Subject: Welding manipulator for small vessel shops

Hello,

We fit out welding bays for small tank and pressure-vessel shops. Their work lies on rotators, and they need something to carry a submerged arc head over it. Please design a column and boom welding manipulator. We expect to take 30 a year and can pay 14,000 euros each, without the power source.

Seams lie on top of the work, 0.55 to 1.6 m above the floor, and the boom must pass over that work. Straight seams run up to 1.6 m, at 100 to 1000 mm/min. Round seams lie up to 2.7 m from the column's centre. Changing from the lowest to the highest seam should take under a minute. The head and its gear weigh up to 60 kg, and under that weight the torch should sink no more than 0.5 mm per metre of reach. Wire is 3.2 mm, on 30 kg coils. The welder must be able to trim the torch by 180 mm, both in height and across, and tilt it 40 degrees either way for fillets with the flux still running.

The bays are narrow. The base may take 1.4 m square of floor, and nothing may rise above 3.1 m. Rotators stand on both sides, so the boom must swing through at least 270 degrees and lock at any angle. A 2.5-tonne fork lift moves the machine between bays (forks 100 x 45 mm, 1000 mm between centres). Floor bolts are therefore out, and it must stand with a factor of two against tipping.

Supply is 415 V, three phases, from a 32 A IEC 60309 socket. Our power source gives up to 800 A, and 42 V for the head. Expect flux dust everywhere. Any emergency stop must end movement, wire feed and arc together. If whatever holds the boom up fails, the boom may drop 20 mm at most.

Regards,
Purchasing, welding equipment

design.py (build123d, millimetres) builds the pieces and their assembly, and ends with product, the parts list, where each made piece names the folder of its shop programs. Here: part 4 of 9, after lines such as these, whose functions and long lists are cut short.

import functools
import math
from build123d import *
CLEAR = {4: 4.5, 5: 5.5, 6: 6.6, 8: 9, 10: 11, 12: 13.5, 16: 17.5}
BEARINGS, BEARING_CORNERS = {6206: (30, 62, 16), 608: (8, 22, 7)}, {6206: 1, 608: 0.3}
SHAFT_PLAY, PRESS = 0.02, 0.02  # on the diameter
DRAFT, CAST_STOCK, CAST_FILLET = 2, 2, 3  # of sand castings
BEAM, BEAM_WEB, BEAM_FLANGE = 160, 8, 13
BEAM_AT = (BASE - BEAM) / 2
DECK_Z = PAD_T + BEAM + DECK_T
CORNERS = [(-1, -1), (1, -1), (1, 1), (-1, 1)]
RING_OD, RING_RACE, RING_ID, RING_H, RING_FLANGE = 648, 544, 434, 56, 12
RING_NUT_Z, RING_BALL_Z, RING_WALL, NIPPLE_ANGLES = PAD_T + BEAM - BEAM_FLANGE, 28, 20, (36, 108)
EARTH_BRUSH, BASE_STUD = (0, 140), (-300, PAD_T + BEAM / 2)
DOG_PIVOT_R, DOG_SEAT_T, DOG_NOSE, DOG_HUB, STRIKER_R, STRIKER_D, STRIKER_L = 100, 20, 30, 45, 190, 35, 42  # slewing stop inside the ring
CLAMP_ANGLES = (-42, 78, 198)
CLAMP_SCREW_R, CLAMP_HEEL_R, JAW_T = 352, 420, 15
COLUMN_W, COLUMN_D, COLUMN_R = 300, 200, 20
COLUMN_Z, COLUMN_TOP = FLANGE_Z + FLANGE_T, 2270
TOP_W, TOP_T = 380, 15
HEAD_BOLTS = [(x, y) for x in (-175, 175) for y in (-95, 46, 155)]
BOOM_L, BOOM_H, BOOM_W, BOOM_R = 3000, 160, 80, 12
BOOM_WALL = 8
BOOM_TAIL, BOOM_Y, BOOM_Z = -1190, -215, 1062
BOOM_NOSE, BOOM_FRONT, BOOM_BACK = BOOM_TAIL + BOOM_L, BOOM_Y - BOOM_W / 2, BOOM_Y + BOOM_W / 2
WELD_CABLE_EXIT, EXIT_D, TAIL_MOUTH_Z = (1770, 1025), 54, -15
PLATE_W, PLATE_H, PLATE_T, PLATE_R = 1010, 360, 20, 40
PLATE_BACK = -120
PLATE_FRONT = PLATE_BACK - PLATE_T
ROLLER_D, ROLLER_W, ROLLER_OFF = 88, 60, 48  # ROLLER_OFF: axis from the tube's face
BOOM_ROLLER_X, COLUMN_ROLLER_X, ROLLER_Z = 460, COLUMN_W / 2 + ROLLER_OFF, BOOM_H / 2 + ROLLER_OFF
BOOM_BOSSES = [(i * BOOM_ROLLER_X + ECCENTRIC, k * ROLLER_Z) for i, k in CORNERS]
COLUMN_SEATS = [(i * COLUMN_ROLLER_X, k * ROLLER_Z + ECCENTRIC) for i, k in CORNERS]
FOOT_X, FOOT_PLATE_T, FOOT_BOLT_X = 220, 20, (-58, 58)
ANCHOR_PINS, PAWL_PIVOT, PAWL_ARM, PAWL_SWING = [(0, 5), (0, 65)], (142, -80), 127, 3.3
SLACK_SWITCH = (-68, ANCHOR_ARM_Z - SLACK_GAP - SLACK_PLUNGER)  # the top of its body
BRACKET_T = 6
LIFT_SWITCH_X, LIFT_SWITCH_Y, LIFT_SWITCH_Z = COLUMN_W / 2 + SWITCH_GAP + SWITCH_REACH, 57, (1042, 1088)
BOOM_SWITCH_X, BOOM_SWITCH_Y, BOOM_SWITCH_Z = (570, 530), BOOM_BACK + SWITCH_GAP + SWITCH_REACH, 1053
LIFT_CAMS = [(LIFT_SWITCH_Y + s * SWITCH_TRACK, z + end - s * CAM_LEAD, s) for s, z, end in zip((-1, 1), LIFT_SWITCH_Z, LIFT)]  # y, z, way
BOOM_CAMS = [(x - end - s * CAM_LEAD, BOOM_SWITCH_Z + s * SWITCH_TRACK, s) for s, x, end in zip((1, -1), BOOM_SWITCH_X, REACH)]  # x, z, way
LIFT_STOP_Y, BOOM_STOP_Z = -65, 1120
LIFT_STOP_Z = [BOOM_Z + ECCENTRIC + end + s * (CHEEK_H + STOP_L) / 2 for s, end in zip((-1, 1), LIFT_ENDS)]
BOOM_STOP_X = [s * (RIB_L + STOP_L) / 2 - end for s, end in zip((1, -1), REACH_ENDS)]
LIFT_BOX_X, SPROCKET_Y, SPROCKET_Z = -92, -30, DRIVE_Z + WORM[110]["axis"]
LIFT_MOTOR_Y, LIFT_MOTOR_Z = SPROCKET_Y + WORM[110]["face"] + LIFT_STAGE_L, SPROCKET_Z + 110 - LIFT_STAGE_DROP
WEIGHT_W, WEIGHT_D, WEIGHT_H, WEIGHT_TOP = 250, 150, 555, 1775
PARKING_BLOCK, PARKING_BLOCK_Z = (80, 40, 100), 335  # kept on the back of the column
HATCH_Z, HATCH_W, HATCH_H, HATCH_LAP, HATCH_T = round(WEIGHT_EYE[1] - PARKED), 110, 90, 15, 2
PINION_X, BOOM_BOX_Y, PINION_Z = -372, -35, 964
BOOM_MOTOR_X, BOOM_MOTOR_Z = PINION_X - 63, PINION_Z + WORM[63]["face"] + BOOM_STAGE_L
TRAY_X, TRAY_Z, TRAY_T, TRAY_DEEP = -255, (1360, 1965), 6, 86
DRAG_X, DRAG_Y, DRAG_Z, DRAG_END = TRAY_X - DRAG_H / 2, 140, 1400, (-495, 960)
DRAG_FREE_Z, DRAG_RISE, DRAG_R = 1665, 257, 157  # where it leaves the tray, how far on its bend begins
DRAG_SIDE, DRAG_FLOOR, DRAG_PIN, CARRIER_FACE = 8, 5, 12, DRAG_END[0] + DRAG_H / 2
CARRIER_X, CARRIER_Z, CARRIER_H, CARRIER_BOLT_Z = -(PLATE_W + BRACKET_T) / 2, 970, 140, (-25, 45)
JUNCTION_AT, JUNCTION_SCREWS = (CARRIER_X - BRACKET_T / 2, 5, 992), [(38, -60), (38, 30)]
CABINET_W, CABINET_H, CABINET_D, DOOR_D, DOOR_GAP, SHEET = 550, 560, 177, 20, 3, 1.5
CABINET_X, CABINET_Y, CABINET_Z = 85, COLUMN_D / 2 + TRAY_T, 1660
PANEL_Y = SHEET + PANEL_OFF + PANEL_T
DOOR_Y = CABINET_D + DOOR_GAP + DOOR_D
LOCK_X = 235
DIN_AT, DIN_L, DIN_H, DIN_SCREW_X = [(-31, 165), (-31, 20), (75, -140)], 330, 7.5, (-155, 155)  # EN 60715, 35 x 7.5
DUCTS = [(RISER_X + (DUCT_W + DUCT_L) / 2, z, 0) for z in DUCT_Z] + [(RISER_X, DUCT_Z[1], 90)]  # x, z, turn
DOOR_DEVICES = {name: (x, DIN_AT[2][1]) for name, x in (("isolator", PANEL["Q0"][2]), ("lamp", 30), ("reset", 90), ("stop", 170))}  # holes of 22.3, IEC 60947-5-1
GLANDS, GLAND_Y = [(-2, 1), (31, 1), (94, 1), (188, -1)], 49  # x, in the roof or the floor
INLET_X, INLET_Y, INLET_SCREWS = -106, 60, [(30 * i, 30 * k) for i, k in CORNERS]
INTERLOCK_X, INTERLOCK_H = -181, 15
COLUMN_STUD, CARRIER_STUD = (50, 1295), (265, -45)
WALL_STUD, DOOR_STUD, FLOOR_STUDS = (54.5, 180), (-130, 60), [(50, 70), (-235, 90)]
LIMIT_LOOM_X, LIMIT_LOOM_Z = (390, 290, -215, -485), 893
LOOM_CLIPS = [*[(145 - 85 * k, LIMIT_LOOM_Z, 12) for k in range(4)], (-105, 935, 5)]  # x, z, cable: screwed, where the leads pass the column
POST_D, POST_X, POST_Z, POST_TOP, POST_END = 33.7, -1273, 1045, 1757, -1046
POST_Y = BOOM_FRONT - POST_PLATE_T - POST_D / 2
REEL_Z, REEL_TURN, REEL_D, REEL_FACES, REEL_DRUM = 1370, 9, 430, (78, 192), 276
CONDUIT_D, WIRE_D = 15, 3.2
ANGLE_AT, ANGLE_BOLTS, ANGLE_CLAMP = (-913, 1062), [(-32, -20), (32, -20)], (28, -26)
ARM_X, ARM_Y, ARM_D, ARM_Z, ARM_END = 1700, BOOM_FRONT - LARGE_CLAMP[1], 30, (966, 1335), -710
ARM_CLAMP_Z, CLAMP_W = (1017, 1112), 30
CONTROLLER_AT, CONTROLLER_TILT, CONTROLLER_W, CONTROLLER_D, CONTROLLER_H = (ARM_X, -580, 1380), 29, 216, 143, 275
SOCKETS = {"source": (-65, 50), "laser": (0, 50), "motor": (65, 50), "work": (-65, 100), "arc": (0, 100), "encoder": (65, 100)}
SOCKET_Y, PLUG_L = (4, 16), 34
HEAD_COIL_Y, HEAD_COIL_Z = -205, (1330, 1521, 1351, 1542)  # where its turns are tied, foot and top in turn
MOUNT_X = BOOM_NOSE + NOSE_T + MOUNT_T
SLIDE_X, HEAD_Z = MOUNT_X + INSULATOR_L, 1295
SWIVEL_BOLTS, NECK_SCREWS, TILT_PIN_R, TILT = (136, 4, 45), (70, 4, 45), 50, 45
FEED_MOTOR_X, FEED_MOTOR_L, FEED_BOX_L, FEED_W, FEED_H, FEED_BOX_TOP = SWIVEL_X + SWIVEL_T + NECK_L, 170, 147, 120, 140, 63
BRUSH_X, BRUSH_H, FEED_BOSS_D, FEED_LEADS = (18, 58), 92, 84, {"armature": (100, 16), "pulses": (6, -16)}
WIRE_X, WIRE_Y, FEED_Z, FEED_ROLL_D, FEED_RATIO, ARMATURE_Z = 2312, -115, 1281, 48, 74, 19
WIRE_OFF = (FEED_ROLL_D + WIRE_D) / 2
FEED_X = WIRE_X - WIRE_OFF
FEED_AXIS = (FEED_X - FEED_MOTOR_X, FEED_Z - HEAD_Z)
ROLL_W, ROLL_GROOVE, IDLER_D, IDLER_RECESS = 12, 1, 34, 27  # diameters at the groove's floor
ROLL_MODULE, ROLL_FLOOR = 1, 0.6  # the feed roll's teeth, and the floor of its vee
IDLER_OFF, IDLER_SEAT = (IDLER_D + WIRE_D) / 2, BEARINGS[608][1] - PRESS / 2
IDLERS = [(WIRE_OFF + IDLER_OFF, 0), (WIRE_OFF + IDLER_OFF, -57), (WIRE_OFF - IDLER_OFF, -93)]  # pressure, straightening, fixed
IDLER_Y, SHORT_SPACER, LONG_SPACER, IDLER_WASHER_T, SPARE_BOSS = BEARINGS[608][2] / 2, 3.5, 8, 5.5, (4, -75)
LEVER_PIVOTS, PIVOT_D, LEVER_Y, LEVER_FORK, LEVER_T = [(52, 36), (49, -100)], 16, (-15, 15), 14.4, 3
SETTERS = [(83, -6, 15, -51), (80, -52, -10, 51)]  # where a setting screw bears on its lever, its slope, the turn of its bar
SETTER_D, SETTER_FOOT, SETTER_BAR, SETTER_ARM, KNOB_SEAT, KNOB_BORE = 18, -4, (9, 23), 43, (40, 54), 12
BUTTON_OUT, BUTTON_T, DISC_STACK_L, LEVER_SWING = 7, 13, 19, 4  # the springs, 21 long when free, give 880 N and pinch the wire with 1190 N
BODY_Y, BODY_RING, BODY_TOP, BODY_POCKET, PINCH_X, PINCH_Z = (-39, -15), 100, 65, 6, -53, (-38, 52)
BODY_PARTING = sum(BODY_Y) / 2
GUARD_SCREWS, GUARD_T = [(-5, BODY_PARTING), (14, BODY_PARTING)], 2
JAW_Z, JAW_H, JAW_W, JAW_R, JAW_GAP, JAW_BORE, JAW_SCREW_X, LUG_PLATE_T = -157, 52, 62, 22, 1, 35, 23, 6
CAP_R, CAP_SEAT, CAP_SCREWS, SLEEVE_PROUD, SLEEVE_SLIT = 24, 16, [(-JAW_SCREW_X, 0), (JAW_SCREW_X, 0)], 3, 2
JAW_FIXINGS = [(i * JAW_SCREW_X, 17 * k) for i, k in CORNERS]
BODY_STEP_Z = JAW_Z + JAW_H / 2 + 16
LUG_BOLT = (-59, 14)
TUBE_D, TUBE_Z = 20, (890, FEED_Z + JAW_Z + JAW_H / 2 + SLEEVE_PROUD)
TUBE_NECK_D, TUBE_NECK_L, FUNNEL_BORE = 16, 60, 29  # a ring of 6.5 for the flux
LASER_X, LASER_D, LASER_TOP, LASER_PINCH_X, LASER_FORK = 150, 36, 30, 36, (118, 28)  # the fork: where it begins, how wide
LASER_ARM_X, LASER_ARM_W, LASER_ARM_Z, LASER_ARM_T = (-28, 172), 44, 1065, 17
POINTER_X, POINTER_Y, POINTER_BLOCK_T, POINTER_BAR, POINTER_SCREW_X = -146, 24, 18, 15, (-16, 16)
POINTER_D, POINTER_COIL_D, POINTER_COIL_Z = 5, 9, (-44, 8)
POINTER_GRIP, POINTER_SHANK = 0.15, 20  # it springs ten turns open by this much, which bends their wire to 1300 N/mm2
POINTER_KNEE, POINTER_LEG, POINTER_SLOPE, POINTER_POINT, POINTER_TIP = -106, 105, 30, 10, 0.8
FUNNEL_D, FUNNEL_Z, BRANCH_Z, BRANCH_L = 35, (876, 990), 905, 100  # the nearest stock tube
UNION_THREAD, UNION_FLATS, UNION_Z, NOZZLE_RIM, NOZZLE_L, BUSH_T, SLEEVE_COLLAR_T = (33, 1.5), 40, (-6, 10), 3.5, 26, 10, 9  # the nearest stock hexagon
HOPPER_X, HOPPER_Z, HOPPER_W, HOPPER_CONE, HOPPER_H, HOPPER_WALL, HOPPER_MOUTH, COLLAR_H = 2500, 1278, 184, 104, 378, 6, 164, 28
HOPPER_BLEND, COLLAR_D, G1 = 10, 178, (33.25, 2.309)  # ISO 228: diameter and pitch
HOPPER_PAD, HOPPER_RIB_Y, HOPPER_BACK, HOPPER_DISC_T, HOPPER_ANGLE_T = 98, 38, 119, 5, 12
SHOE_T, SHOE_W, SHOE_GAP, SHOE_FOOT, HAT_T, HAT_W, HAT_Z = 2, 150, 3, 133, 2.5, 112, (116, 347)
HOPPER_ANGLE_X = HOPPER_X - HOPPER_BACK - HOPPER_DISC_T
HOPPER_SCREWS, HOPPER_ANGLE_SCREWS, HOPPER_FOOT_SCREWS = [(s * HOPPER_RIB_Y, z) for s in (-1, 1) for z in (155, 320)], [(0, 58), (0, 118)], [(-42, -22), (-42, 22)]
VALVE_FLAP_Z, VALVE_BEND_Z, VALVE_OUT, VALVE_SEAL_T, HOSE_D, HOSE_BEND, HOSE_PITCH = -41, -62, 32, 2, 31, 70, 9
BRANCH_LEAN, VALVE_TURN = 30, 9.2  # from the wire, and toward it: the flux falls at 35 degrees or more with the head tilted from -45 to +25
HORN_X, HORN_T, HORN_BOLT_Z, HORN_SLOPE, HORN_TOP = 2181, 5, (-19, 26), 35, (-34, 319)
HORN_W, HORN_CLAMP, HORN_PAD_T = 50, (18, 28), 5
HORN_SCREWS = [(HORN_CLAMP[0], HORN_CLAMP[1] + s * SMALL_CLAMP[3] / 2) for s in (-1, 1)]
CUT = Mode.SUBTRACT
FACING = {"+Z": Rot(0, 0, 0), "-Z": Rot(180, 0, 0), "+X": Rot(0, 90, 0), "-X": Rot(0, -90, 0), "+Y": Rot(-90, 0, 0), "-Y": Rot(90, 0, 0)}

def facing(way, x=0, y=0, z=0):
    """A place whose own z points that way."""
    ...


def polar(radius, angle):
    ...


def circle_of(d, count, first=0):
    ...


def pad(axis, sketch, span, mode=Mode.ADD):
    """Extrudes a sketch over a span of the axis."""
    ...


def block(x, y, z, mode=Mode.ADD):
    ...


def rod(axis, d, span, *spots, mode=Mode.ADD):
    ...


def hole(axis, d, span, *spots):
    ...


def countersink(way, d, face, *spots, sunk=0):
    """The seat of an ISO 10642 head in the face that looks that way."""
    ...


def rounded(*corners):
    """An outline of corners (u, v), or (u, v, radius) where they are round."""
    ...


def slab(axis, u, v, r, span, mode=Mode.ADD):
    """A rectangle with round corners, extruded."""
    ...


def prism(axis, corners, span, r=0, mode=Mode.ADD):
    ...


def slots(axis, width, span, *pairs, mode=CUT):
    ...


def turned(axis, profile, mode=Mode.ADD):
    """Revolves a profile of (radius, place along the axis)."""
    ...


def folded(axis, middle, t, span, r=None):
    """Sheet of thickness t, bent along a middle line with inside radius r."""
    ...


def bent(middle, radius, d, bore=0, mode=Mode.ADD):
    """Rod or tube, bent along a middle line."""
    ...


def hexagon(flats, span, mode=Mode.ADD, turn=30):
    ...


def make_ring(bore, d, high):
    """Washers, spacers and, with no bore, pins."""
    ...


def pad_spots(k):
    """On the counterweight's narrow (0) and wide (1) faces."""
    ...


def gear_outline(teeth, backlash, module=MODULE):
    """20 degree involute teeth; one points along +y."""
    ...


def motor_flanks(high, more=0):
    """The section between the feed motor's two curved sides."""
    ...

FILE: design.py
def make_feed_motor():
    side, top, end, roof = FEED_W / 2, FEED_H / 2, FEED_MOTOR_L + FEED_BOX_L, FEED_H / 2 - 4
    tie_rods = [(46 * i, 41 * k) for i, k in CORNERS]
    with BuildPart() as motor:
        slab("X", 76, 2 * roof, 4, (0, FEED_MOTOR_L))
        pad("X", motor_flanks(68), (0, FEED_MOTOR_L))
        pad("X", motor_flanks(BRUSH_H), (BRUSH_X[0] - 10, BRUSH_X[1] + 4))
        slab("Y", (HORN_X - FEED_MOTOR_X - 22, HORN_X - FEED_MOTOR_X + 22), (-31, 36), 4, (0, side))
        for y in (-24, 0, 24):  # cooling ribs
            prism("Y", [(12, roof), (50, top), (FEED_MOTOR_L, top), (FEED_MOTOR_L, roof)], (y - 3, y + 3))
            block((FEED_MOTOR_L + 20, end - 50), (y - 3, y + 3), (0, roof + 1))
        for span in ((FEED_MOTOR_L - 5, FEED_MOTOR_L + 7), (FEED_MOTOR_L + 8, FEED_MOTOR_L + 20)):  # the flanges of motor and gearbox
            slab("X", FEED_W - 4, 104, 6, span)
            slab("X", 84, FEED_H - 2, 6, span)
        rod("X", 6, (4, FEED_MOTOR_L), *tie_rods)
        rod("X", 9, (2, BRUSH_X[0] - 10), *tie_rods)
        rod("Z", 11, (-top, 0), *FEED_LEADS.values())
        slab("Y", (FEED_MOTOR_L, end), (-25, FEED_BOX_TOP), 6, 80)
        slab("Y", (FEED_MOTOR_L + 20, end - 28), (2 - top, FEED_BOX_TOP), 3, FEED_W - 16)
        rod("Z", 16, (2 - top, FEED_BOX_TOP), *[(FEED_MOTOR_L + 42, s * (side - 10)) for s in (-1, 1)])
        rod("Y", 106, FEED_W, FEED_AXIS)
        rod("Y", FEED_BOSS_D, (0, WIRE_Y - BOOM_Y + BODY_Y[1] - 1), FEED_AXIS)
        for s in (-1, 1):
            brush_catches(s, CUT)
        hole("Y", 20.1, (-30, 100), FEED_AXIS)
        hole("Y", 49, 20.2, FEED_AXIS)
        hole("X", 18.1, (24, end - 20), (0, ARMATURE_Z))
        hole("X", 61, (39.9, 140.1), (0, ARMATURE_Z))
        hole("X", 8, (0, 18), *circle_of(*NECK_SCREWS))
        hole("Y", 8, (side - 18, side), *[(HORN_X - FEED_MOTOR_X, z) for z in HORN_BOLT_Z])
        hole("Z", 8, (FEED_BOX_TOP - 18, FEED_BOX_TOP), *[(HOPPER_ANGLE_X - FEED_MOTOR_X + x, y) for x, y in HOPPER_FOOT_SCREWS])
    return motor.part


def brush_catches(side, mode):
    """The cover's two lips, or the notches that they clip into."""
    for s in (-1, 1):
        block(BRUSH_X, (40 * side, 41 * side), (s * (BRUSH_H / 2 - 1), s * BRUSH_H / 2), mode)


def make_brush_cover():
    middle = sum(BRUSH_X) / 2
    with BuildPart() as cover:
        pad("X", motor_flanks(BRUSH_H, 1), BRUSH_X)
        slab("Y", (middle - 6, middle + 6), 44, 2, (0, FEED_W / 2 + 2))
        pad("X", motor_flanks(BRUSH_H), BRUSH_X, CUT)
        block(BRUSH_X, (40, FEED_W), FEED_H, Mode.INTERSECT)
        brush_catches(1, Mode.ADD)
    return cover.part


def make_feed_armature():
    with BuildPart() as armature:
        rod("X", 18, (25, FEED_MOTOR_L + FEED_BOX_L - 21))
        rod("X", 60, (40, 140))
    return armature.part


# Wire feed. The origin is the middle of the feed roll, whose axis is y.
def make_feed_shaft():
    """The roll slides on by hand, to be changed with the wire's size."""
    wheel, seat = BOOM_Y - WIRE_Y, (16 - 0.06) / 2
    with BuildPart() as shaft:
        turned("Y", [(0, wheel - 29), (10, wheel - 29), (10, wheel - 10), (23.5, wheel - 10), (23.5, wheel + 10), (10, wheel + 10), (10, -6), (seat, -6), (seat, 5), (5, 5), (5, 28), (0, 28)])
        block(5 - 0.1, (-6, 5), (0, 10))
    return shaft.part


def wire_groove(d):
    return [(d / 2 + ROLL_GROOVE, 1.8), (d / 2, 0.8), (d / 2, -0.8), (d / 2 + ROLL_GROOVE, -1.8)]


def feed_vee():
    """The wire wedges between two flanks of 45 degrees and stays off the floor."""
    apex, rim, floor = WIRE_OFF - WIRE_D / math.sqrt(2), FEED_ROLL_D / 2 + ROLL_MODULE, ROLL_FLOOR / 2
    return [(rim, rim - apex), (apex + floor, floor), (apex + floor, -floor), (rim, apex - rim)]


def make_feed_roll():
    """The vee runs through hardened teeth, whose edges bite the wire."""
    (rim, mouth), *_ = vee = feed_vee()
    with BuildPart() as roll:
        pad("Y", gear_outline(FEED_ROLL_D // ROLL_MODULE, 0, ROLL_MODULE), ROLL_W)
        turned("Y", [(rim + 1, mouth + 1), *vee[1:3], (rim + 1, -mouth - 1)], CUT)
        hole("Y", 16, ROLL_W)
        slots("Y", 5, ROLL_W, [(0, 0), (0, 10)])
    return roll.part


def make_idler_roller():
    with BuildPart() as roller:
        rod("Y", IDLER_D + 2 * ROLL_GROOVE, ROLL_W)
        chamfer(roller.edges().filter_by(GeomType.CIRCLE), 0.5)
        turned("Y", wire_groove(IDLER_D), CUT)
        hole("Y", IDLER_SEAT, ROLL_W)
        for s in (-1, 1):
            turned("Y", [(0, s * IDLER_Y), (IDLER_RECESS / 2 - 1, s * IDLER_Y), (IDLER_RECESS / 2, s * (IDLER_Y + 1)), (IDLER_RECESS / 2, s * ROLL_W), (0, s * ROLL_W)], CUT)
    return roller.part


def make_cone_washer():
    with BuildPart() as washer:
        turned("Z", [(4.2, 0), (6, 0), (9.5, 3.5), (9.5, IDLER_WASHER_T), (4.2, IDLER_WASHER_T)])
        countersink("+Z", 8, IDLER_WASHER_T, (0, 0))
    return washer.part


def make_lobed_knob(bore, neck_d, neck):
    """Its seven scallops fade out toward the skirt."""
    top = neck + 17
    with BuildPart() as knob:
        turned("Z", [(0, 0), (neck_d / 2, 0), (neck_d / 2, neck), (25, neck), (25, neck + 3), (24, top - 1), (23, top), (5, top), (5, top - 0.5), (0, top - 0.5)])
        with Locations(*[Rot(0, 0, 360 * k / 7) * Pos(35, 0, neck + 2) * Rot(0, -15, 0) for k in range(7)]):
            hole("Z", 20, (-4, 24))
        hole("Z", bore, (0, top - 6))
    return knob.part


def setter_place(k):
    """Where setting screw k bears on its lever; x runs out along the screw."""
    x, z, slope, _ = SETTERS[k]
    return Pos(x, 0, z) * Rot(0, -slope, 0)


def bar_place(k):
    """The same, turned so that the bar's bolt lies toward -y."""
    return setter_place(k) * Rot(SETTERS[k][3], 0, 0)


def on_setter(k, along, across):
    return tuple((setter_place(k) * Pos(along, 0, across)).position)[::2]


def inside_corners(part, edges):
    """Those of the edges where two faces meet in a sharp hollow."""
    for edge in edges:
        normals = [face.normal_at(edge @ 0.5) for face in part.faces() if edge in face.edges()]
        if normals[0].get_angle(normals[-1]) > 15 and part.is_inside(edge @ 0.5 + (normals[0] - normals[-1]).normalized() * 0.2):
            yield edge


def feed_body_casting():
    """A ring with its pinch boss, two ears and a foot; the mould parts in the middle of its thickness."""
    front, top, foot, ear = BODY_Y[1] + CAST_STOCK, BODY_TOP + CAST_STOCK, JAW_Z - JAW_H / 2, SETTER_FOOT + CAST_STOCK
    left, right, seat = WIRE_OFF - JAW_W / 2, WIRE_OFF + JAW_W / 2, CAST_STOCK - JAW_R - LUG_PLATE_T
    on_the_ring = lambda corner: abs(math.hypot(corner.X, corner.Y) - BODY_RING / 2) < 0.01
    with BuildSketch(Plane.XZ.offset(-BODY_PARTING)) as outline:
        add(rounded((-34, -30), (left, -118, 10), (left, foot, 4), (right, foot, 4), (right, -116, 6), (*on_setter(1, ear, -62), 10), (*on_setter(1, ear, -21), 4), (*on_setter(1, -24, -21), 6),
                    (*on_setter(0, -24, 21), 6), (*on_setter(0, ear, 21), 4), (*on_setter(0, ear, 62), 14), (23, 46, 6), (23, top, 4), (-14, top, 4), (-14, 40)))
        Circle(BODY_RING / 2)
        fillet(outline.vertices().filter_by(on_the_ring), 6)
    with BuildSketch(Plane.XZ.offset(-BODY_PARTING)) as web:
        add(rounded((PINCH_X, PINCH_Z[0] + 3), (-28, PINCH_Z[0] + 3), (-45, -10), (-45, 10), (-28, 38), (PINCH_X, 38)))
    with BuildSketch(Plane.XZ.offset(-front)) as pocket:
        Polygon((-27, -36), (-13, SPARE_BOSS[1] - 3), (24, SPARE_BOSS[1] - 3), (24, -36), align=None)
        Circle(BODY_RING / 2, mode=CUT)
        with Locations(SPARE_BOSS):
            Circle(9, mode=CUT)
        fillet(pocket.vertices().filter_by(lambda corner: abs(corner.Y - SPARE_BOSS[1]) > 1), 3.6)
    with BuildPart() as casting:
        extrude(outline.sketch, front - BODY_PARTING, both=True, taper=DRAFT)
        for way in ("-Y", "+Y"):
            with Locations(facing(way, 0, BODY_PARTING)):
                Cone(FEED_BOSS_D / 2 - CAST_STOCK - 1, FEED_BOSS_D / 2 - CAST_STOCK, front - BODY_PARTING, align=(Align.CENTER, Align.CENTER, Align.MIN), mode=CUT)
        extrude(pocket.sketch, BODY_POCKET + CAST_STOCK, taper=DRAFT, mode=CUT)
        fillet(casting.faces().filter_by(Axis.Y).sort_by(Axis.Y)[1].edges(), CAST_FILLET)
        extrude(web.sketch, 6, both=True, taper=DRAFT)
        low, high = PINCH_Z[0] - CAST_STOCK, PINCH_Z[1] + CAST_STOCK
        with BuildSketch(Plane.XZ.offset(-BODY_PARTING)):
            Polygon((PINCH_X, low - 1), (PINCH_X + 10, low), (PINCH_X + 10, high), (PINCH_X, high + 1), align=None)
        revolve(axis=Axis((PINCH_X, BODY_PARTING, 0), (0, 0, 1)))
        fillet(list(inside_corners(casting.part, casting.edges().filter_by_position(Axis.X, PINCH_X, -30))), 2.2)
        pad("X", rounded((seat, foot - 1), (front, foot - 1), (front, BODY_STEP_Z - CAST_STOCK), (seat, BODY_STEP_Z - CAST_STOCK - 1, CAST_FILLET)), (-20, 80), CUT)
    return casting.part


def make_feed_body():
    pinch = (PINCH_X, BODY_PARTING)
    with BuildPart() as body:
        add(feed_body_casting())
        block(300, BODY_Y, (-200, BODY_TOP), Mode.INTERSECT)
        block(300, (-JAW_R - LUG_PLATE_T, BODY_Y[1]), (-200, BODY_STEP_Z), CUT)
        hole("Y", FEED_BOSS_D, BODY_Y)
        for s, level in zip((-1, 1), PINCH_Z):
            hole("Z", 22, (level, level + 5 * s), pinch)
        hole("Z", CLEAR[8], PINCH_Z, pinch)
        block((-70, -30), BODY_Y, 2, CUT)
        with Locations(bar_place(0), bar_place(1)):
            hole("X", 30, (SETTER_FOOT, 0), (-SETTER_ARM, 0))
            hole("X", 10, (SETTER_FOOT - 24, 0), (-SETTER_ARM, 0))
        hole("Y", 12, BODY_Y, *LEVER_PIVOTS)
        hole("Y", 8, BODY_Y, IDLERS[2])
        hole("Y", CLEAR[8], BODY_Y, SPARE_BOSS)
        hole("Y", CLEAR[6], BODY_Y, *[(WIRE_OFF + x, JAW_Z + z) for x, z in JAW_FIXINGS])
        hole("Z", 6, (BODY_TOP - 16, BODY_TOP), *GUARD_SCREWS)
    return body.part


def lever_holes(k):
    hole("Y", BEARINGS[608][0] - PRESS, LEVER_Y, IDLERS[k])
    hole("Y", PIVOT_D, LEVER_Y, LEVER_PIVOTS[k])


def make_pressure_lever():
    """A fork that carries the pressure roller; the setting screw's button bears on its back."""
    with BuildPart() as lever:
        pad("Y", rounded((35.5, -19, 10), (*on_setter(0, 0, -13.5), 5), (*on_setter(0, 0, 34), 60), (41, 74, 12.5)), LEVER_Y)
        fillet(lever.edges().group_by(Axis.Y)[-1], 2)
        slab("X", LEVER_FORK, (-28, 22), 5, (0, IDLERS[0][0] + 19), CUT)
        lever_holes(0)
    return lever.part


def make_pressure_button():
    """It slides in the pressure screw; its stem centres the disc springs."""
    end = BUTTON_T + DISC_STACK_L - 1
    with BuildPart() as button:
        turned("Z", [(0, 0), (4, 0), (5, 1), (5, BUTTON_T), (2.5, BUTTON_T), (2.5, end), (0, end)])
    return button.part


def make_disc_stack(nests=12, t=1.5):
    """Nests of three discs, set against each other."""
    high = DISC_STACK_L / nests
    rim = [corner for k in range(0, nests, 2) for corner in ((5, k * high), (5, k * high + t), (2.8, (k + 1) * high), (5, (k + 2) * high - t))]
    with BuildPart() as stack:
        turned("Z", [(2.6, 0), *rim, (5, DISC_STACK_L), (2.6, DISC_STACK_L)])
    return stack.part


def make_straightening_lever():
    """Folded round its roller; the cheeks step back at the end of the fold."""
    side, back = LEVER_Y[1] - LEVER_T / 2, -LEVER_T / 2
    with BuildPart() as channel:
        folded("Z", [(-60, -side), (back, -side), (back, side), (-60, side)], LEVER_T, (-80, 20), LEVER_T)
    with BuildPart() as lever:
        add(setter_place(1) * channel.part)
        pad("Y", rounded(on_setter(1, 1, 8), on_setter(1, -8, 8), (31, -44, 12), (39, -114, 11), (61, -111, 12), on_setter(1, -6.5, -30), on_setter(1, 1, -30)), 40, Mode.INTERSECT)
        lever_holes(1)
    return lever.part


def make_pivot_sleeve():
    return make_ring(12.2, PIVOT_D - 0.05, LEVER_Y[1] - LEVER_Y[0] + 0.2)


def make_setter_bar():
    fixing, big, small = (-SETTER_ARM, 0), 13.5, 10
    flank = math.degrees(math.acos((small - big) / SETTER_ARM))
    with BuildSketch() as outline:
        Circle(big)
        with Locations(fixing):
            Circle(small)
        Polygon(polar(big, -flank), polar(big, flank), *[Vector(fixing) + polar(small, s * flank) for s in (1, -1)], align=None)
    with BuildPart() as bar:
        pad("X", outline.sketch, SETTER_BAR)
        rod("X", 2 * small, (SETTER_FOOT, SETTER_BAR[0]), fixing)
        hole("X", SETTER_D, SETTER_BAR)
        hole("X", CLEAR[10], (SETTER_FOOT, SETTER_BAR[1]), fixing)
    return bar.part


def knob_seat():
    """The end of a screw's profile; it is knurled, and the knob is pressed on."""
    (start, end), r = KNOB_SEAT, KNOB_BORE / 2 + 0.04
    return [(r, start), (r, end - 1), (r - 1, end), (0, end)]


def make_pressure_screw():
    crest, floor = SETTER_D / 2, BUTTON_T + DISC_STACK_L
    with BuildPart() as screw:
        turned("Z", [(0, BUTTON_OUT), (crest - 1.5, BUTTON_OUT), (crest, BUTTON_OUT + 1.5), (crest, KNOB_SEAT[0] - 1.5), (crest - 1.5, KNOB_SEAT[0]), *knob_seat()])
        hole("Z", 10.3, (0, floor))
    return screw.part


def make_setting_screw():
    crest, end = SETTER_D / 2, SETTER_BAR[1] + 2
    with BuildPart() as screw:
        turned("Z", [(0, 0), (3, 0), (crest - 1.5, 1), (crest, 2.5), (crest, end), (7, end + 2), (7, KNOB_SEAT[0]), *knob_seat()])
    return screw.part


def make_feed_guard():
    front, top, half, edge = LEVER_Y[1] + 1 + GUARD_T / 2, BODY_TOP + GUARD_T / 2, 33, 23
    with BuildSketch() as face:
        Circle(half)
        add(rounded((-half, 0), (half, 0), (36, 46, 8), (43, 53, 4), (43, 60, 4), (edge, 60), (edge, top + 2), (-half, top + 2)))
    with BuildPart() as guard:
        folded("X", [(front, -40), (front, top), (BODY_PARTING - 8, top)], GUARD_T, 100)
        pad("Y", face.sketch, 100, Mode.INTERSECT)
        hole("Y", FEED_ROLL_D + 4, 100)
        slots("Z", 7, (BODY_TOP - 1, top + 2), [(16, 0), (45, 0)])
        hole("Z", CLEAR[6], (BODY_TOP, top + 2), *GUARD_SCREWS)
    return guard.part


# Torch, about the wire
def make_contact_block():
    with BuildPart() as jaw:
        block(JAW_W, (-JAW_R, -JAW_GAP), JAW_H)
        hole("Z", JAW_BORE, JAW_H)
        hole("Y", 6, (-JAW_R, 0), *JAW_FIXINGS, *CAP_SCREWS)
    return jaw.part


def contact_cap_casting():
    """The mould parts at its flat back."""
    back, end, edge, flange = JAW_GAP - CAST_STOCK, JAW_H / 2 + CAST_STOCK, JAW_W / 2 + CAST_STOCK, 8
    with BuildSketch() as section:
        Circle(CAP_R)
        split(bisect_by=Plane.XZ.offset(-back), keep=Keep.BOTTOM)
        add(rounded((-edge, back), (edge, back), (edge - 0.3, flange, 1.5), (0.3 - edge, flange, 1.5)))
        fillet(section.vertices().filter_by_position(Axis.X, -CAP_R, CAP_R).group_by(Axis.Y)[-1], CAST_FILLET)
    with BuildPart() as casting:
        pad("Z", section.sketch, 2 * end + 2)
        prism("X", [(back, -end - 1), (CAP_R + 1, -end), (CAP_R + 1, end), (back, end + 1)], 2 * JAW_W, mode=Mode.INTERSECT)
        with Locations(*[facing("+Y", x, back, z) for x, z in CAP_SCREWS]):
            Cone(9.5, 8.5, CAP_SEAT + 1.5 - back, align=(Align.CENTER, Align.CENTER, Align.MIN))
    return casting.part


def make_contact_cap():
    with BuildPart() as cap:
        add(contact_cap_casting())
        block(JAW_W, (JAW_GAP, 2 * CAP_R), JAW_H, Mode.INTERSECT)
        hole("Z", JAW_BORE, JAW_H)
        hole("Y", CLEAR[6], (0, CAP_R), *CAP_SCREWS)
        hole("Y", 13, (CAP_SEAT, CAP_R), *CAP_SCREWS)
    return cap.part


def make_contact_sleeve():
    """Slit, so that the cap draws it shut on the contact tube."""
    span = (-JAW_H / 2, JAW_H / 2 + SLEEVE_PROUD)
    with BuildPart() as sleeve:
        rod("Z", JAW_BORE, span)
        chamfer(sleeve.edges().sort_by(Axis.Z)[-1], 0.5)
        hole("Z", TUBE_D, span)
        block((-JAW_BORE, 0), SLEEVE_SLIT, span, CUT)
    return sleeve.part


def make_current_plate():
    with BuildPart() as plate:
        prism("Y", [(31, -26), (31, 26), (-30, 26), (-30, 41), (-78, 41), (-78, -10), (-31, -10), (-31, -26)], (-LUG_PLATE_T, 0), r=3.5)
        hole("Y", CLEAR[6], (-LUG_PLATE_T, 0), *JAW_FIXINGS)
        hole("Y", CLEAR[12], (-LUG_PLATE_T, 0), LUG_BOLT)
    return plate.part


def make_cable_lug():
    with BuildPart() as lug:
        slab("Z", (-24, 13), 26, 6, (0, 4))
        rod("X", 19, (-58, -21), (0, 9.5))
        hole("Z", 13, (0, 4))
    return lug.part


def make_contact_tube():
    length = TUBE_Z[1] - TUBE_Z[0]
    with BuildPart() as tube:
        turned("Z", [(0, 0), (TUBE_NECK_D / 2, 0), (TUBE_NECK_D / 2, TUBE_NECK_L), (TUBE_D / 2, TUBE_NECK_L + 4), (TUBE_D / 2, length), (0, length)])
        rod("Z", 10, (length, length + 16))
        hole("Z", 6, (0, length + 16))
        hole("Z", 12, (0, 18))
    return tube.part


def make_contact_tip():
    with BuildPart() as tip:
        turned("Z", [(1.65, -30), (3.5, -30), (6, -12), (7.5, -8), (7.5, 0), (6, 0), (6, 12), (1.65, 12)])
    return tip.part


def make_torch_collar():
    length = FEED_Z + JAW_Z - JAW_H / 2 - LASER_ARM_Z - LASER_ARM_T
    with BuildPart() as collar:
        rod("Z", 48, (0, length))
        hole("Z", TUBE_D + 0.2, (0, length))
        turned("Z", [(r, length / 2 + z) for r, z in ((22, -1), (25, -1), (25, 1), (22, 1))], CUT)
    return collar.part


def laser_arm_blank():
    with BuildPart() as fork:
        slab("Z", LASER_ARM_X, LASER_ARM_W, 3, (0, LASER_ARM_T))
        slab("Z", (LASER_FORK[0], LASER_ARM_X[1] + 10), LASER_FORK[1], 8, (0, LASER_ARM_T), CUT)
    return fork.part


def make_laser_arm():
    """One screw across its slit grips both the contact tube and the laser."""
    thick = (0, LASER_ARM_T)
    with BuildPart() as arm:
        add(laser_arm_blank())
        hole("Z", TUBE_D, thick)
        hole("Z", LASER_D, thick, (LASER_X, 0))
        block((0, LASER_X), 3, thick, CUT)
        hole("Y", CLEAR[6], LASER_ARM_W, (LASER_PINCH_X, LASER_ARM_T / 2))
    return arm.part


def make_laser():
    body, shoulder = LASER_D / 2, LASER_ARM_T
    with BuildPart() as laser:
        turned("Z", [(0, -92), (6, -92), (6, -85), (10, -85), (13, -81), (13, -66), (9, -64), (9, -60), (14, -58), (14, -53), (body, -50),
                     (body, shoulder - 3), (body - 3, shoulder), (6, shoulder), (6, LASER_TOP), (0, LASER_TOP)])
        hexagon(17, (shoulder, shoulder + 3))
    return laser.part


def make_pointer_block():
    front = POINTER_Y - POINTER_BAR / 2
    with BuildPart() as holder:
        slab("Z", (-30, 22), (-22, front), 3, POINTER_BLOCK_T)
        hole("Z", TUBE_D, POINTER_BLOCK_T)
        hole("Y", 6, (-22, 0))
        hole("Y", 4, (front - 14, front), *[(x, 0) for x in POINTER_SCREW_X])
    return holder.part


def make_pointer_bar():
    screws = [(x, 0) for x in POINTER_SCREW_X]
    with BuildPart() as bar:
        block((POINTER_X - 10, 22), POINTER_BAR, POINTER_BAR)
        hole("Y", CLEAR[4], POINTER_BAR, *screws)
        countersink("+Y", 4, POINTER_BAR / 2, *screws)
        hole("Y", CLEAR[6], POINTER_BAR, (-36, 0))
        hole("Z", POINTER_COIL_D + 0.1, POINTER_BAR, (POINTER_X, 0))
        hole("X", 5, (POINTER_X - 10, POINTER_X))
    return bar.part


def make_pointer_spring():
    """Its lower turns grip the pointer, which gives way when it strikes the work; the turns are drawn as rings."""
    (low, high), wire = POINTER_COIL_Z, (POINTER_COIL_D - POINTER_D) // 2
    bore, crest = (POINTER_D - POINTER_GRIP) / 2, POINTER_COIL_D / 2
    turns = [corner for z in range(low, high, wire) for corner in ((crest - 0.6, z), (crest, z + 0.6), (crest, z + wire - 0.6))]
    with BuildPart() as spring:
        turned("Z", [(bore, low), *turns, (crest - 0.6, high), (bore, high)])
        with Locations(facing("+X", -wire / 2, 0, high + 1.5)):
            add(make_ring(POINTER_D + 0.2, POINTER_COIL_D - 0.4, wire))
    return spring.part


def pointer_middle():
    z, x = polar(POINTER_LEG, 180 - POINTER_SLOPE)
    return [(0, 0, POINTER_COIL_Z[0] + POINTER_SHANK), (0, 0, POINTER_KNEE), (x, 0, POINTER_KNEE + z)]


def make_pointer():
    (top, knee, end), point = pointer_middle(), (POINTER_D - POINTER_TIP) / 2 / math.tan(math.radians(POINTER_POINT))
    heel = Vector(end) + (Vector(knee) - end).normalized() * point
    with BuildPart() as pointer:
        bent([top, knee, heel], 12, POINTER_D)
        extrude(pointer.faces().filter_by(GeomType.PLANE).sort_by(Axis.Z)[0], point, taper=POINTER_POINT)
    return pointer.part


def branch_place():
    """On the wire; z runs up the flux branch."""
    return Pos(0, 0, BRANCH_Z - FUNNEL_Z[0]) * Rot(BRANCH_LEAN, 0, 0)


def make_flux_sleeve():
    length, crest, wall = FUNNEL_Z[1] - FUNNEL_Z[0], UNION_THREAD[0] / 2, FUNNEL_D / 2
    with BuildPart() as sleeve:
        turned("Z", [(FUNNEL_BORE / 2, 0), (crest - 1, 0), (crest, 1), (crest, 18), (wall, 19.5), (wall, length), (15, length), (15, length - 17), (FUNNEL_BORE / 2, length - 17)])
        with Locations(branch_place()):
            hole("Z", 21, (0, BRANCH_L))
    return sleeve.part


def make_flux_branch():
    with BuildPart() as branch:
        rod("Z", 25, (0, BRANCH_L))
        hole("Z", 21, (0, BRANCH_L))
        with Locations(Rot(-BRANCH_LEAN, 0, 0)):
            hole("Z", FUNNEL_D, 200)
    return branch.part


def make_sleeve_bush():
    """Insulates the flux sleeve from the contact tube."""
    with BuildPart() as bush:
        turned("Z", [(12, -16), (14.5, -16), (15.03, -15), (15.03, 0), (19, 0), (19, BUSH_T), (12, BUSH_T)])
    return bush.part


def make_sleeve_collar():
    bore = TUBE_D / 2 + 0.05
    with BuildPart() as collar:
        turned("Z", [(bore, -20), (11.5, -20), (12.03, -19), (12.03, 0), (16, 0), (16, SLEEVE_COLLAR_T), (bore, SLEEVE_COLLAR_T)])
        hole("Y", 5, (0, 16), (0, SLEEVE_COLLAR_T / 2))
    return collar.part


def make_wing_screw():
    with BuildPart() as screw:
        turned("Z", [(0, -10), (2.5, -10), (2.5, 0), (4.3, 0), (3.5, 6), (0, 6)])
        for s in (-1, 1):
            prism("X", [(s * 2, 1), (s * 12, 5), (s * 12, 12), (s * 6, 12), (s * 2, 5)], 2, r=1.5)
    return screw.part


def make_flux_nozzle():
    with BuildPart() as nozzle:
        turned("Z", [(8, -NOZZLE_L), (9.2, -NOZZLE_L), (14, -9), (14, -NOZZLE_RIM), (15.5, -NOZZLE_RIM), (15.5, 0), (12.5, 0), (12.5, -8)])
    return nozzle.part


def make_union_nut():
    (low, high), flat = UNION_Z, UNION_FLATS / 2
    with BuildPart() as nut:
        turned("Z", [(14.2, low), (flat - 0.5, low), (flat + 3.5, low + 2.3), (flat + 3.5, high - 2.3), (flat - 0.5, high), (14.2, high)])
        hexagon(UNION_FLATS, UNION_Z, Mode.INTERSECT, 0)
        hole("Z", UNION_THREAD[0], (-NOZZLE_RIM, high))
    return nut.part


# Flux hopper, about its outlet
def hopper_room(inset, mode):
    wide, corner = HOPPER_W - 2 * inset, 14 - inset
    with BuildSketch(Plane.XY.offset(12)) as outlet:
        RectangleRounded(46 - 2.8 * inset, 46 - 2.8 * inset, 22 - 1.4 * inset)
    with BuildSketch(Plane.XY.offset(HOPPER_CONE - 5 + inset / 2)) as blend:
        RectangleRounded(wide - 7, wide - 7, corner)
    with BuildSketch(Plane.XY.offset(HOPPER_CONE + 6 + inset / 2)) as square:
        RectangleRounded(wide, wide, corner)
    shoulder = []
    for out, up in (polar(HOPPER_BLEND, angle) for angle in (0, 20, 40, 60)):
        with BuildSketch(Plane.XY.offset(HOPPER_H - 22 - inset + up)) as section:
            RectangleRounded(wide, wide, corner + (HOPPER_BLEND - out) / (math.sqrt(2) - 1))
        shoulder.append(section.sketch)
    with BuildSketch(Plane.XY.offset(HOPPER_H - inset)) as top:
        RectangleRounded(wide - 2, wide - 2, wide / 2 - 6)
    loft([outlet.sketch, blend.sketch, square.sketch, *shoulder, top.sketch], ruled=True, mode=mode)


def hopper_casting():
    with BuildPart() as hopper:
        hopper_room(0, Mode.ADD)
        rod("Z", 42, (0, 12))
        for s in (-1, 1):
            block((-HOPPER_PAD, 2 - HOPPER_W / 2), (s * HOPPER_RIB_Y - 9, s * HOPPER_RIB_Y + 9), (SHOE_FOOT + 5, HAT_Z[1] - 10))
        rod("Z", COLLAR_D, (HOPPER_H, HOPPER_H + COLLAR_H))
        hopper_room(HOPPER_WALL, CUT)
        hole("Z", HOPPER_MOUTH, (HOPPER_H - 10, HOPPER_H + COLLAR_H))
        rod("X", 16, (6 - HOPPER_PAD, 20 - HOPPER_PAD), *HOPPER_SCREWS)
    return hopper.part


def make_hopper():
    with BuildPart() as hopper:
        add(hopper_casting())
        hole("Z", G1[0], (0, 13))
        hole("X", 6, (-HOPPER_PAD, 15 - HOPPER_PAD), *HOPPER_SCREWS)
    return hopper.part


def make_hopper_lid():
    rim = COLLAR_D / 2
    with BuildPart() as lid:
        turned("Z", [(0, 0), (rim + 0.2, 0), (rim + 0.2, -4), (rim + 4, -4), (rim + 4, 5), (0, 5)])
        fillet(lid.edges().filter_by(GeomType.CIRCLE).sort_by(Axis.Z)[-1], 4)
    return lid.part

def make_hopper_shoe():
    """Its hems slide down over the rail until its tab lies on top, so that the hopper lifts off to be emptied."""
    back, lip, edge, tab = -SHOE_T / 2, -SHOE_GAP - 1.5 * SHOE_T, (SHOE_W - SHOE_GAP) / 2 - SHOE_T, HAT_Z[1] + SHOE_T / 2
    with BuildSketch() as section:
        with Locations(((back + lip) / 2, 0)):
            SlotCenterToCenter(2 * edge, SHOE_GAP + 2 * SHOE_T, 90)
            SlotCenterToCenter(2 * edge, SHOE_GAP, 90, mode=CUT)
        with Locations((lip, 0)):
            Rectangle(SHOE_T + 1, HAT_W + 14, mode=CUT)
    with BuildPart() as shoe:
        pad("Z", section.sketch, (SHOE_FOOT, HAT_Z[1] - 4))
        folded("Y", [(back, SHOE_FOOT), (back, tab), (HOPPER_PAD - HOPPER_BACK, tab)], SHOE_T, 50)
        hole("X", CLEAR[6], (-SHOE_T, 0), *HOPPER_SCREWS)
    return shoe.part


def make_hopper_rail():
    brim, back, side = -SHOE_T - SHOE_GAP / 2, HOPPER_PAD - HOPPER_BACK + HAT_T / 2, (HAT_W - HAT_T) / 2
    half = [(brim, (SHOE_W - SHOE_GAP) / 2 - SHOE_T + 0.5), (brim, side), (back, side)]
    with BuildPart() as rail:
        folded("Z", half + [(x, -y) for x, y in reversed(half)], HAT_T, HAT_Z, HAT_T)
        hole("X", CLEAR[8], (back - HAT_T, back + HAT_T), *[(y, HEAD_Z + FEED_BOX_TOP + z - HOPPER_Z) for y, z in HOPPER_ANGLE_SCREWS], (0, 253), (0, 335))
        hole("X", CLEAR[6], (back - HAT_T, back + HAT_T), (28, 253), (28, 335))
    return rail.part


def make_hopper_disc():
    with BuildPart() as disc:
        rod("X", 100, (0, HOPPER_DISC_T), (0, sum(z for _, z in HOPPER_ANGLE_SCREWS) / 2))
        hole("X", CLEAR[8], (0, HOPPER_DISC_T), *HOPPER_ANGLE_SCREWS)
    return disc.part


def make_hopper_angle():
    """Insulates the hopper from the live head."""
    t = HOPPER_ANGLE_T
    with BuildPart() as angle:
        prism("Y", [(0, 0), (0, 134), (-t, 134), (-t, t), (-56, t), (-56, 0)], 80)
        fillet(angle.edges().filter_by(Axis.Y).sort_by_distance((-t, 0, t))[0], 10)
        hole("Z", CLEAR[8], (0, t), *HOPPER_FOOT_SCREWS)
        hole("X", 8, (-t, 0), *HOPPER_ANGLE_SCREWS)
    return angle.part


def spigot_place():
    """At the root of the valve's spigot; z runs down the hose."""
    return Pos(-VALVE_OUT, 0, VALVE_BEND_Z - VALVE_OUT) * Rot(0, -135, 0)


def make_flux_valve():
    way = lambda out: [(0, 0, 11), (0, 0, VALVE_BEND_Z), (-out, 0, VALVE_BEND_Z - out)]
    with BuildPart() as valve:
        bent([(0, 0, -VALVE_SEAL_T), *way(VALVE_OUT)[1:]], 24, 38)
        rod("Z", G1[0], (-VALVE_SEAL_T, 11))
        with Locations(spigot_place()):
            rod("Z", 25, (0, 20))
        bent(way(VALVE_OUT + 16), 24, 21, mode=CUT)
        hole("Y", 6.1, (-15, 20), (0, VALVE_FLAP_Z))
    return valve.part


def make_valve_flap():
    with BuildPart() as flap:
        rod("Z", 20.6, 2)
        rod("Y", 6, (-14, 30))
        with Locations(Rot(0, -30, 0)):
            rod("Z", 7, (-5, 45), (0, 27))
    return flap.part


def make_flux_hose():
    """From the valve's spigot to the branch of the flux sleeve; the origin is the hopper's outlet."""
    branch = Pos(WIRE_X - HOPPER_X, WIRE_Y - BOOM_Y, FUNNEL_Z[0] - HOPPER_Z) * branch_place()
    knee = (WIRE_Y - BOOM_Y - (HOPPER_X - WIRE_X) * math.tan(math.radians(VALVE_TURN))) / math.sin(math.radians(BRANCH_LEAN))  # where the spigot points
    middle = [(at * Pos(0, 0, z)).position for at, z in ((Rot(0, 0, -VALVE_TURN) * spigot_place(), 0), (branch, knee), (branch, BRANCH_L - 25))]
    with BuildLine() as line:
        FilletPolyline(*middle, radius=HOSE_BEND)
    path = line.wire()
    with BuildPart() as hose:
        bent(middle, HOSE_BEND, HOSE_D, 23.7)
        with Locations(*[Plane(path @ (along / path.length), z_dir=path % (along / path.length)) for along in range(27, round(path.length) - 20, HOSE_PITCH)]):
            add(make_ring(HOSE_D - 2, HOSE_D + 1, 1.2))  # the turns of its wire
    return hose.part


def make_hose_ferrule():
    with BuildPart() as ferrule:
        rod("Z", 39, (0, 20))
        hole("Z", HOSE_D - 0.4, (0, 20))
        for z in (5, 10, 15):
            turned("Z", [(19, z), (20, z - 1), (20, z + 1)], CUT)
    return ferrule.part


def make_hose_clip():
    band = HOSE_D / 2 + 0.7
    with BuildPart() as worm:
        rod("Z", 8, 14)
        hexagon(7, (7, 12))
    with BuildPart() as clip:
        rod("Z", 2 * band, 9)
        add(facing("+Y", -band - 3) * worm.part)
        hole("Z", HOSE_D - 0.4, 9)
    return clip.part


# Conduit horn on the feed motor; the origin lies between its bolts, on the motor's side
def horn_top():
    """Under the middle of the rib's folded top."""
    return Pos(HORN_TOP[0], 0, HORN_TOP[1]) * Rot(0, HORN_SLOPE, 0)


def horn_middle():
    """The middle line of the rib."""
    return [(-27, -33), (-27, 88), *[tuple((horn_top() * Pos(along, 0, HORN_T / 2)).position)[::2] for along in (-52, 38)]]


def make_horn_web():
    foot, knee, peak, nose = horn_middle()
    with BuildPart() as web:
        pad("Y", rounded(foot, (24, foot[1], 8), (27, 92, 60), nose, (*peak, 1.5 * HORN_T), knee), (0, HORN_T))
        hole("Y", CLEAR[8], (0, HORN_T), *[(0, z) for z in HORN_BOLT_Z])
    return web.part


def make_horn_rib():
    with BuildPart() as rib:
        folded("Y", horn_middle(), HORN_T, (HORN_T, HORN_W), HORN_T)
        with Locations(horn_top()):
            hole("Z", 6, (-1, HORN_T + 1), *HORN_SCREWS)
    return rib.part


def make_horn_pad():
    with BuildPart() as plate:
        block(76, (0, HORN_W), (0, HORN_PAD_T))
        hole("Z", CLEAR[6], (0, HORN_PAD_T), *HORN_SCREWS)
    return plate.part


# Where the units stand
CLAMPS = [Pos(0, 0, DECK_Z) * Rot(0, 0, angle) for angle in CLAMP_ANGLES]
CLAMP_SCREWS = [Pos(*polar(CLAMP_SCREW_R, angle), COLUMN_Z + JAW_T) for angle in CLAMP_ANGLES]
NIPPLES = [Rot(0, 0, angle) * facing("+X", RING_RACE / 2 + RING_WALL, 0, RING_BALL_Z) for angle in NIPPLE_ANGLES]
DOG = Pos(0, -DOG_PIVOT_R, DECK_Z + DOG_SEAT_T)
CABINET = Pos(CABINET_X, CABINET_Y, CABINET_Z)
TRAY = Pos(TRAY_X, COLUMN_D / 2, TRAY_Z[0])
EARTH_STUDS = [facing("+Y", BASE_STUD[0], BEAM_AT + BEAM_WEB / 2, BASE_STUD[1]), facing("+Y", COLUMN_STUD[0], COLUMN_D / 2, COLUMN_STUD[1]),
               facing("+X", CARRIER_FACE + BRACKET_T, PLATE_BACK + CARRIER_STUD[0], CARRIER_Z + CARRIER_STUD[1]),
               CABINET * facing("+X", SHEET - CABINET_W / 2, *WALL_STUD), CABINET * facing("-Y", DOOR_STUD[0], DOOR_Y - SHEET, DOOR_STUD[1]),
               *[CABINET * facing("-Z", *at, -CABINET_H / 2) for at in FLOOR_STUDS]]
LIFT_CAM_PLACES = [facing("+X", COLUMN_W / 2, y, z) * Rot(0, 0, 90 + 90 * s) for y, z, s in LIFT_CAMS]
BOOM_CAM_PLACES = [facing("+Y", x, BOOM_BACK, z) * Rot(0, 0, 90 - 90 * s) for x, z, s in BOOM_CAMS]
END_STOPS = [facing("+X", COLUMN_W / 2, LIFT_STOP_Y, z) for z in LIFT_STOP_Z] + [facing("+Y", x, BOOM_BACK, BOOM_STOP_Z) for x in BOOM_STOP_X]
HEAD_BOLT_PLACES = [facing("+Z" if y > COLUMN_D / 2 else "-Z", x, y, COLUMN_TOP + TOP_T) for x, y in HEAD_BOLTS]
SPROCKET = Pos(0, SPROCKET_Y, SPROCKET_Z)
LIFT_BOX = Pos(LIFT_BOX_X, SPROCKET_Y, SPROCKET_Z) * Rot(0, 0, -90)
LIFT_MOTOR = Plane((LIFT_BOX_X, LIFT_MOTOR_Y, LIFT_MOTOR_Z), x_dir=(-1, 0, 0), z_dir=(0, 1, 0)).location
BOOM_BOX = Plane((PINION_X, BOOM_BOX_Y, PINION_Z), x_dir=(0, 0, -1), z_dir=(-1, 0, 0)).location
BOOM_MOTOR = Pos(BOOM_MOTOR_X, BOOM_BOX_Y, BOOM_MOTOR_Z) * Rot(0, 0, 90)
PINION = Pos(PINION_X, BOOM_BOX_Y, PINION_Z)
CARRIAGE = Pos(0, PLATE_BACK, BOOM_Z)
PAWL = CARRIAGE * Pos(PAWL_PIVOT[0], 0, PAWL_PIVOT[1])
SLACK = CARRIAGE * Pos(SLACK_SWITCH[0], 0, SLACK_SWITCH[1])
FOOT = Pos(FOOT_X, PLATE_BACK - PLATE_T / 2, BOOM_Z - PLATE_H / 2)
BOOM_ROLLERS = [facing("-Y", i * BOOM_ROLLER_X, BOOM_Y, BOOM_Z + k * ROLLER_Z) for i, k in CORNERS]
COLUMN_ROLLERS = [facing("+Y", i * COLUMN_ROLLER_X, 0, BOOM_Z + k * ROLLER_Z) * Rot(0, 0, -90) for i, k in CORNERS]
ROLLERS = BOOM_ROLLERS + COLUMN_ROLLERS
ROLLER_BEARINGS = [at * Pos(0, 0, z) for at in ROLLERS for z in (-ROLLER_W / 2, ROLLER_W / 2 - BEARINGS[6206][2])]
AXLE_ENDS = [facing("+Y", x, PLATE_BACK, BOOM_Z + z) for x, z in BOOM_BOSSES] + [facing("-Y", x, PLATE_FRONT, BOOM_Z + z) for x, z in COLUMN_SEATS]
SWITCHES = [Plane((LIFT_SWITCH_X, LIFT_SWITCH_Y + s * BRACKET_T / 2, z), x_dir=(0, 0, -s), z_dir=(0, s, 0)).location for s, z in zip((-1, 1), LIFT_SWITCH_Z)]
SWITCHES += [Plane((x, BOOM_SWITCH_Y, BOOM_SWITCH_Z + s * BRACKET_T / 2), x_dir=(-s, 0, 0), z_dir=(0, 0, s)).location for s, x in zip((1, -1), BOOM_SWITCH_X)]
GUIDE_PADS = [Rot(0, 0, 90 * k) * facing("+X", (WEIGHT_W, WEIGHT_D)[k % 2] / 2, across, WEIGHT_TOP + z) for k in range(4) for across, z in pad_spots(k % 2)]
HATCH, PARKING = Pos(0, COLUMN_D / 2, HATCH_Z), Pos(0, COLUMN_D / 2, PARKING_BLOCK_Z)
DOOR_HOLES = {name: CABINET * facing("+Y", x, DOOR_Y, z) for name, (x, z) in {**DOOR_DEVICES, "lock": (LOCK_X, 0)}.items()}
GLAND_PLACES = [CABINET * facing("+Z" if s > 0 else "-Z", x, GLAND_Y, s * CABINET_H / 2) for x, s in GLANDS]
INLET = CABINET * facing("-Z", INLET_X, INLET_Y, -CABINET_H / 2)
INTERLOCK = CABINET * facing("-Z", INTERLOCK_X, GLAND_Y, -CABINET_H / 2)
DIN_ROWS = [CABINET * Pos(0, PANEL_Y + DIN_H, z) for _, z in DIN_AT]
DUCT_PLACES = [CABINET * Pos(x, PANEL_Y, z) * Rot(0, turn, 0) for x, z, turn in DUCTS]
JUNCTION = Pos(*JUNCTION_AT)
CLIPS = [(facing("+Y", x, PLATE_BACK, z), d) for x, z, d in LOOM_CLIPS]
BRIDGES = [facing("+X", TRAY_X + TRAY_T, DRAG_Y, 1900), facing("+X", TRAY_X + TRAY_T, DRAG_Y, 1560), facing("-X", TRAY_X, DRAG_Y, DRAG_FREE_Z)]
TIE_MOUNTS = [CABINET * facing("+X", SHEET - CABINET_W / 2, 110, -150), CABINET * facing("-Y", -200, DOOR_Y - SHEET, -130) * Rot(0, 0, 90),
              *[CABINET * facing("-Y", x, DOOR_Y - SHEET, -60) for x in (-150, -20)], *[facing("+Y", x, PLATE_BACK, LIMIT_LOOM_Z) for x in LIMIT_LOOM_X],
              facing("-Y", FEED_X, BOOM_Y - FEED_W / 2, HEAD_Z - 55), *[facing("-X", SLIDE_X, HEAD_COIL_Y, z) * Rot(0, 0, 90) for z in HEAD_COIL_Z],
              facing("+Y", CABINET_X + GLANDS[0][0], COLUMN_D / 2, 2080) * Rot(0, 0, 90)]
REEL = Pos(POST_X, POST_Y, REEL_Z) * Rot(0, 0, REEL_TURN) * FACING["-Y"]
ANGLE = Pos(ANGLE_AT[0], BOOM_FRONT, ANGLE_AT[1])
CONTROLLER = Pos(*CONTROLLER_AT) * Rot(-CONTROLLER_TILT, 0, 0)
ARM_CLAMPS = [facing("-Y", ARM_X, ARM_Y, z) * Rot(0, 0, 90) for z in ARM_CLAMP_Z]
PLUGS = {name: CONTROLLER * facing("+Y", x, SOCKET_Y[1], z) for name, (x, z) in SOCKETS.items()}
MOUNT = Pos(MOUNT_X, BOOM_Y, BOOM_Z)
TAIL_MOUTH = Pos(BOOM_TAIL, BOOM_Y, BOOM_Z + (BOOM_WALL - BOOM_H / 2 + TAIL_MOUTH_Z) / 2)
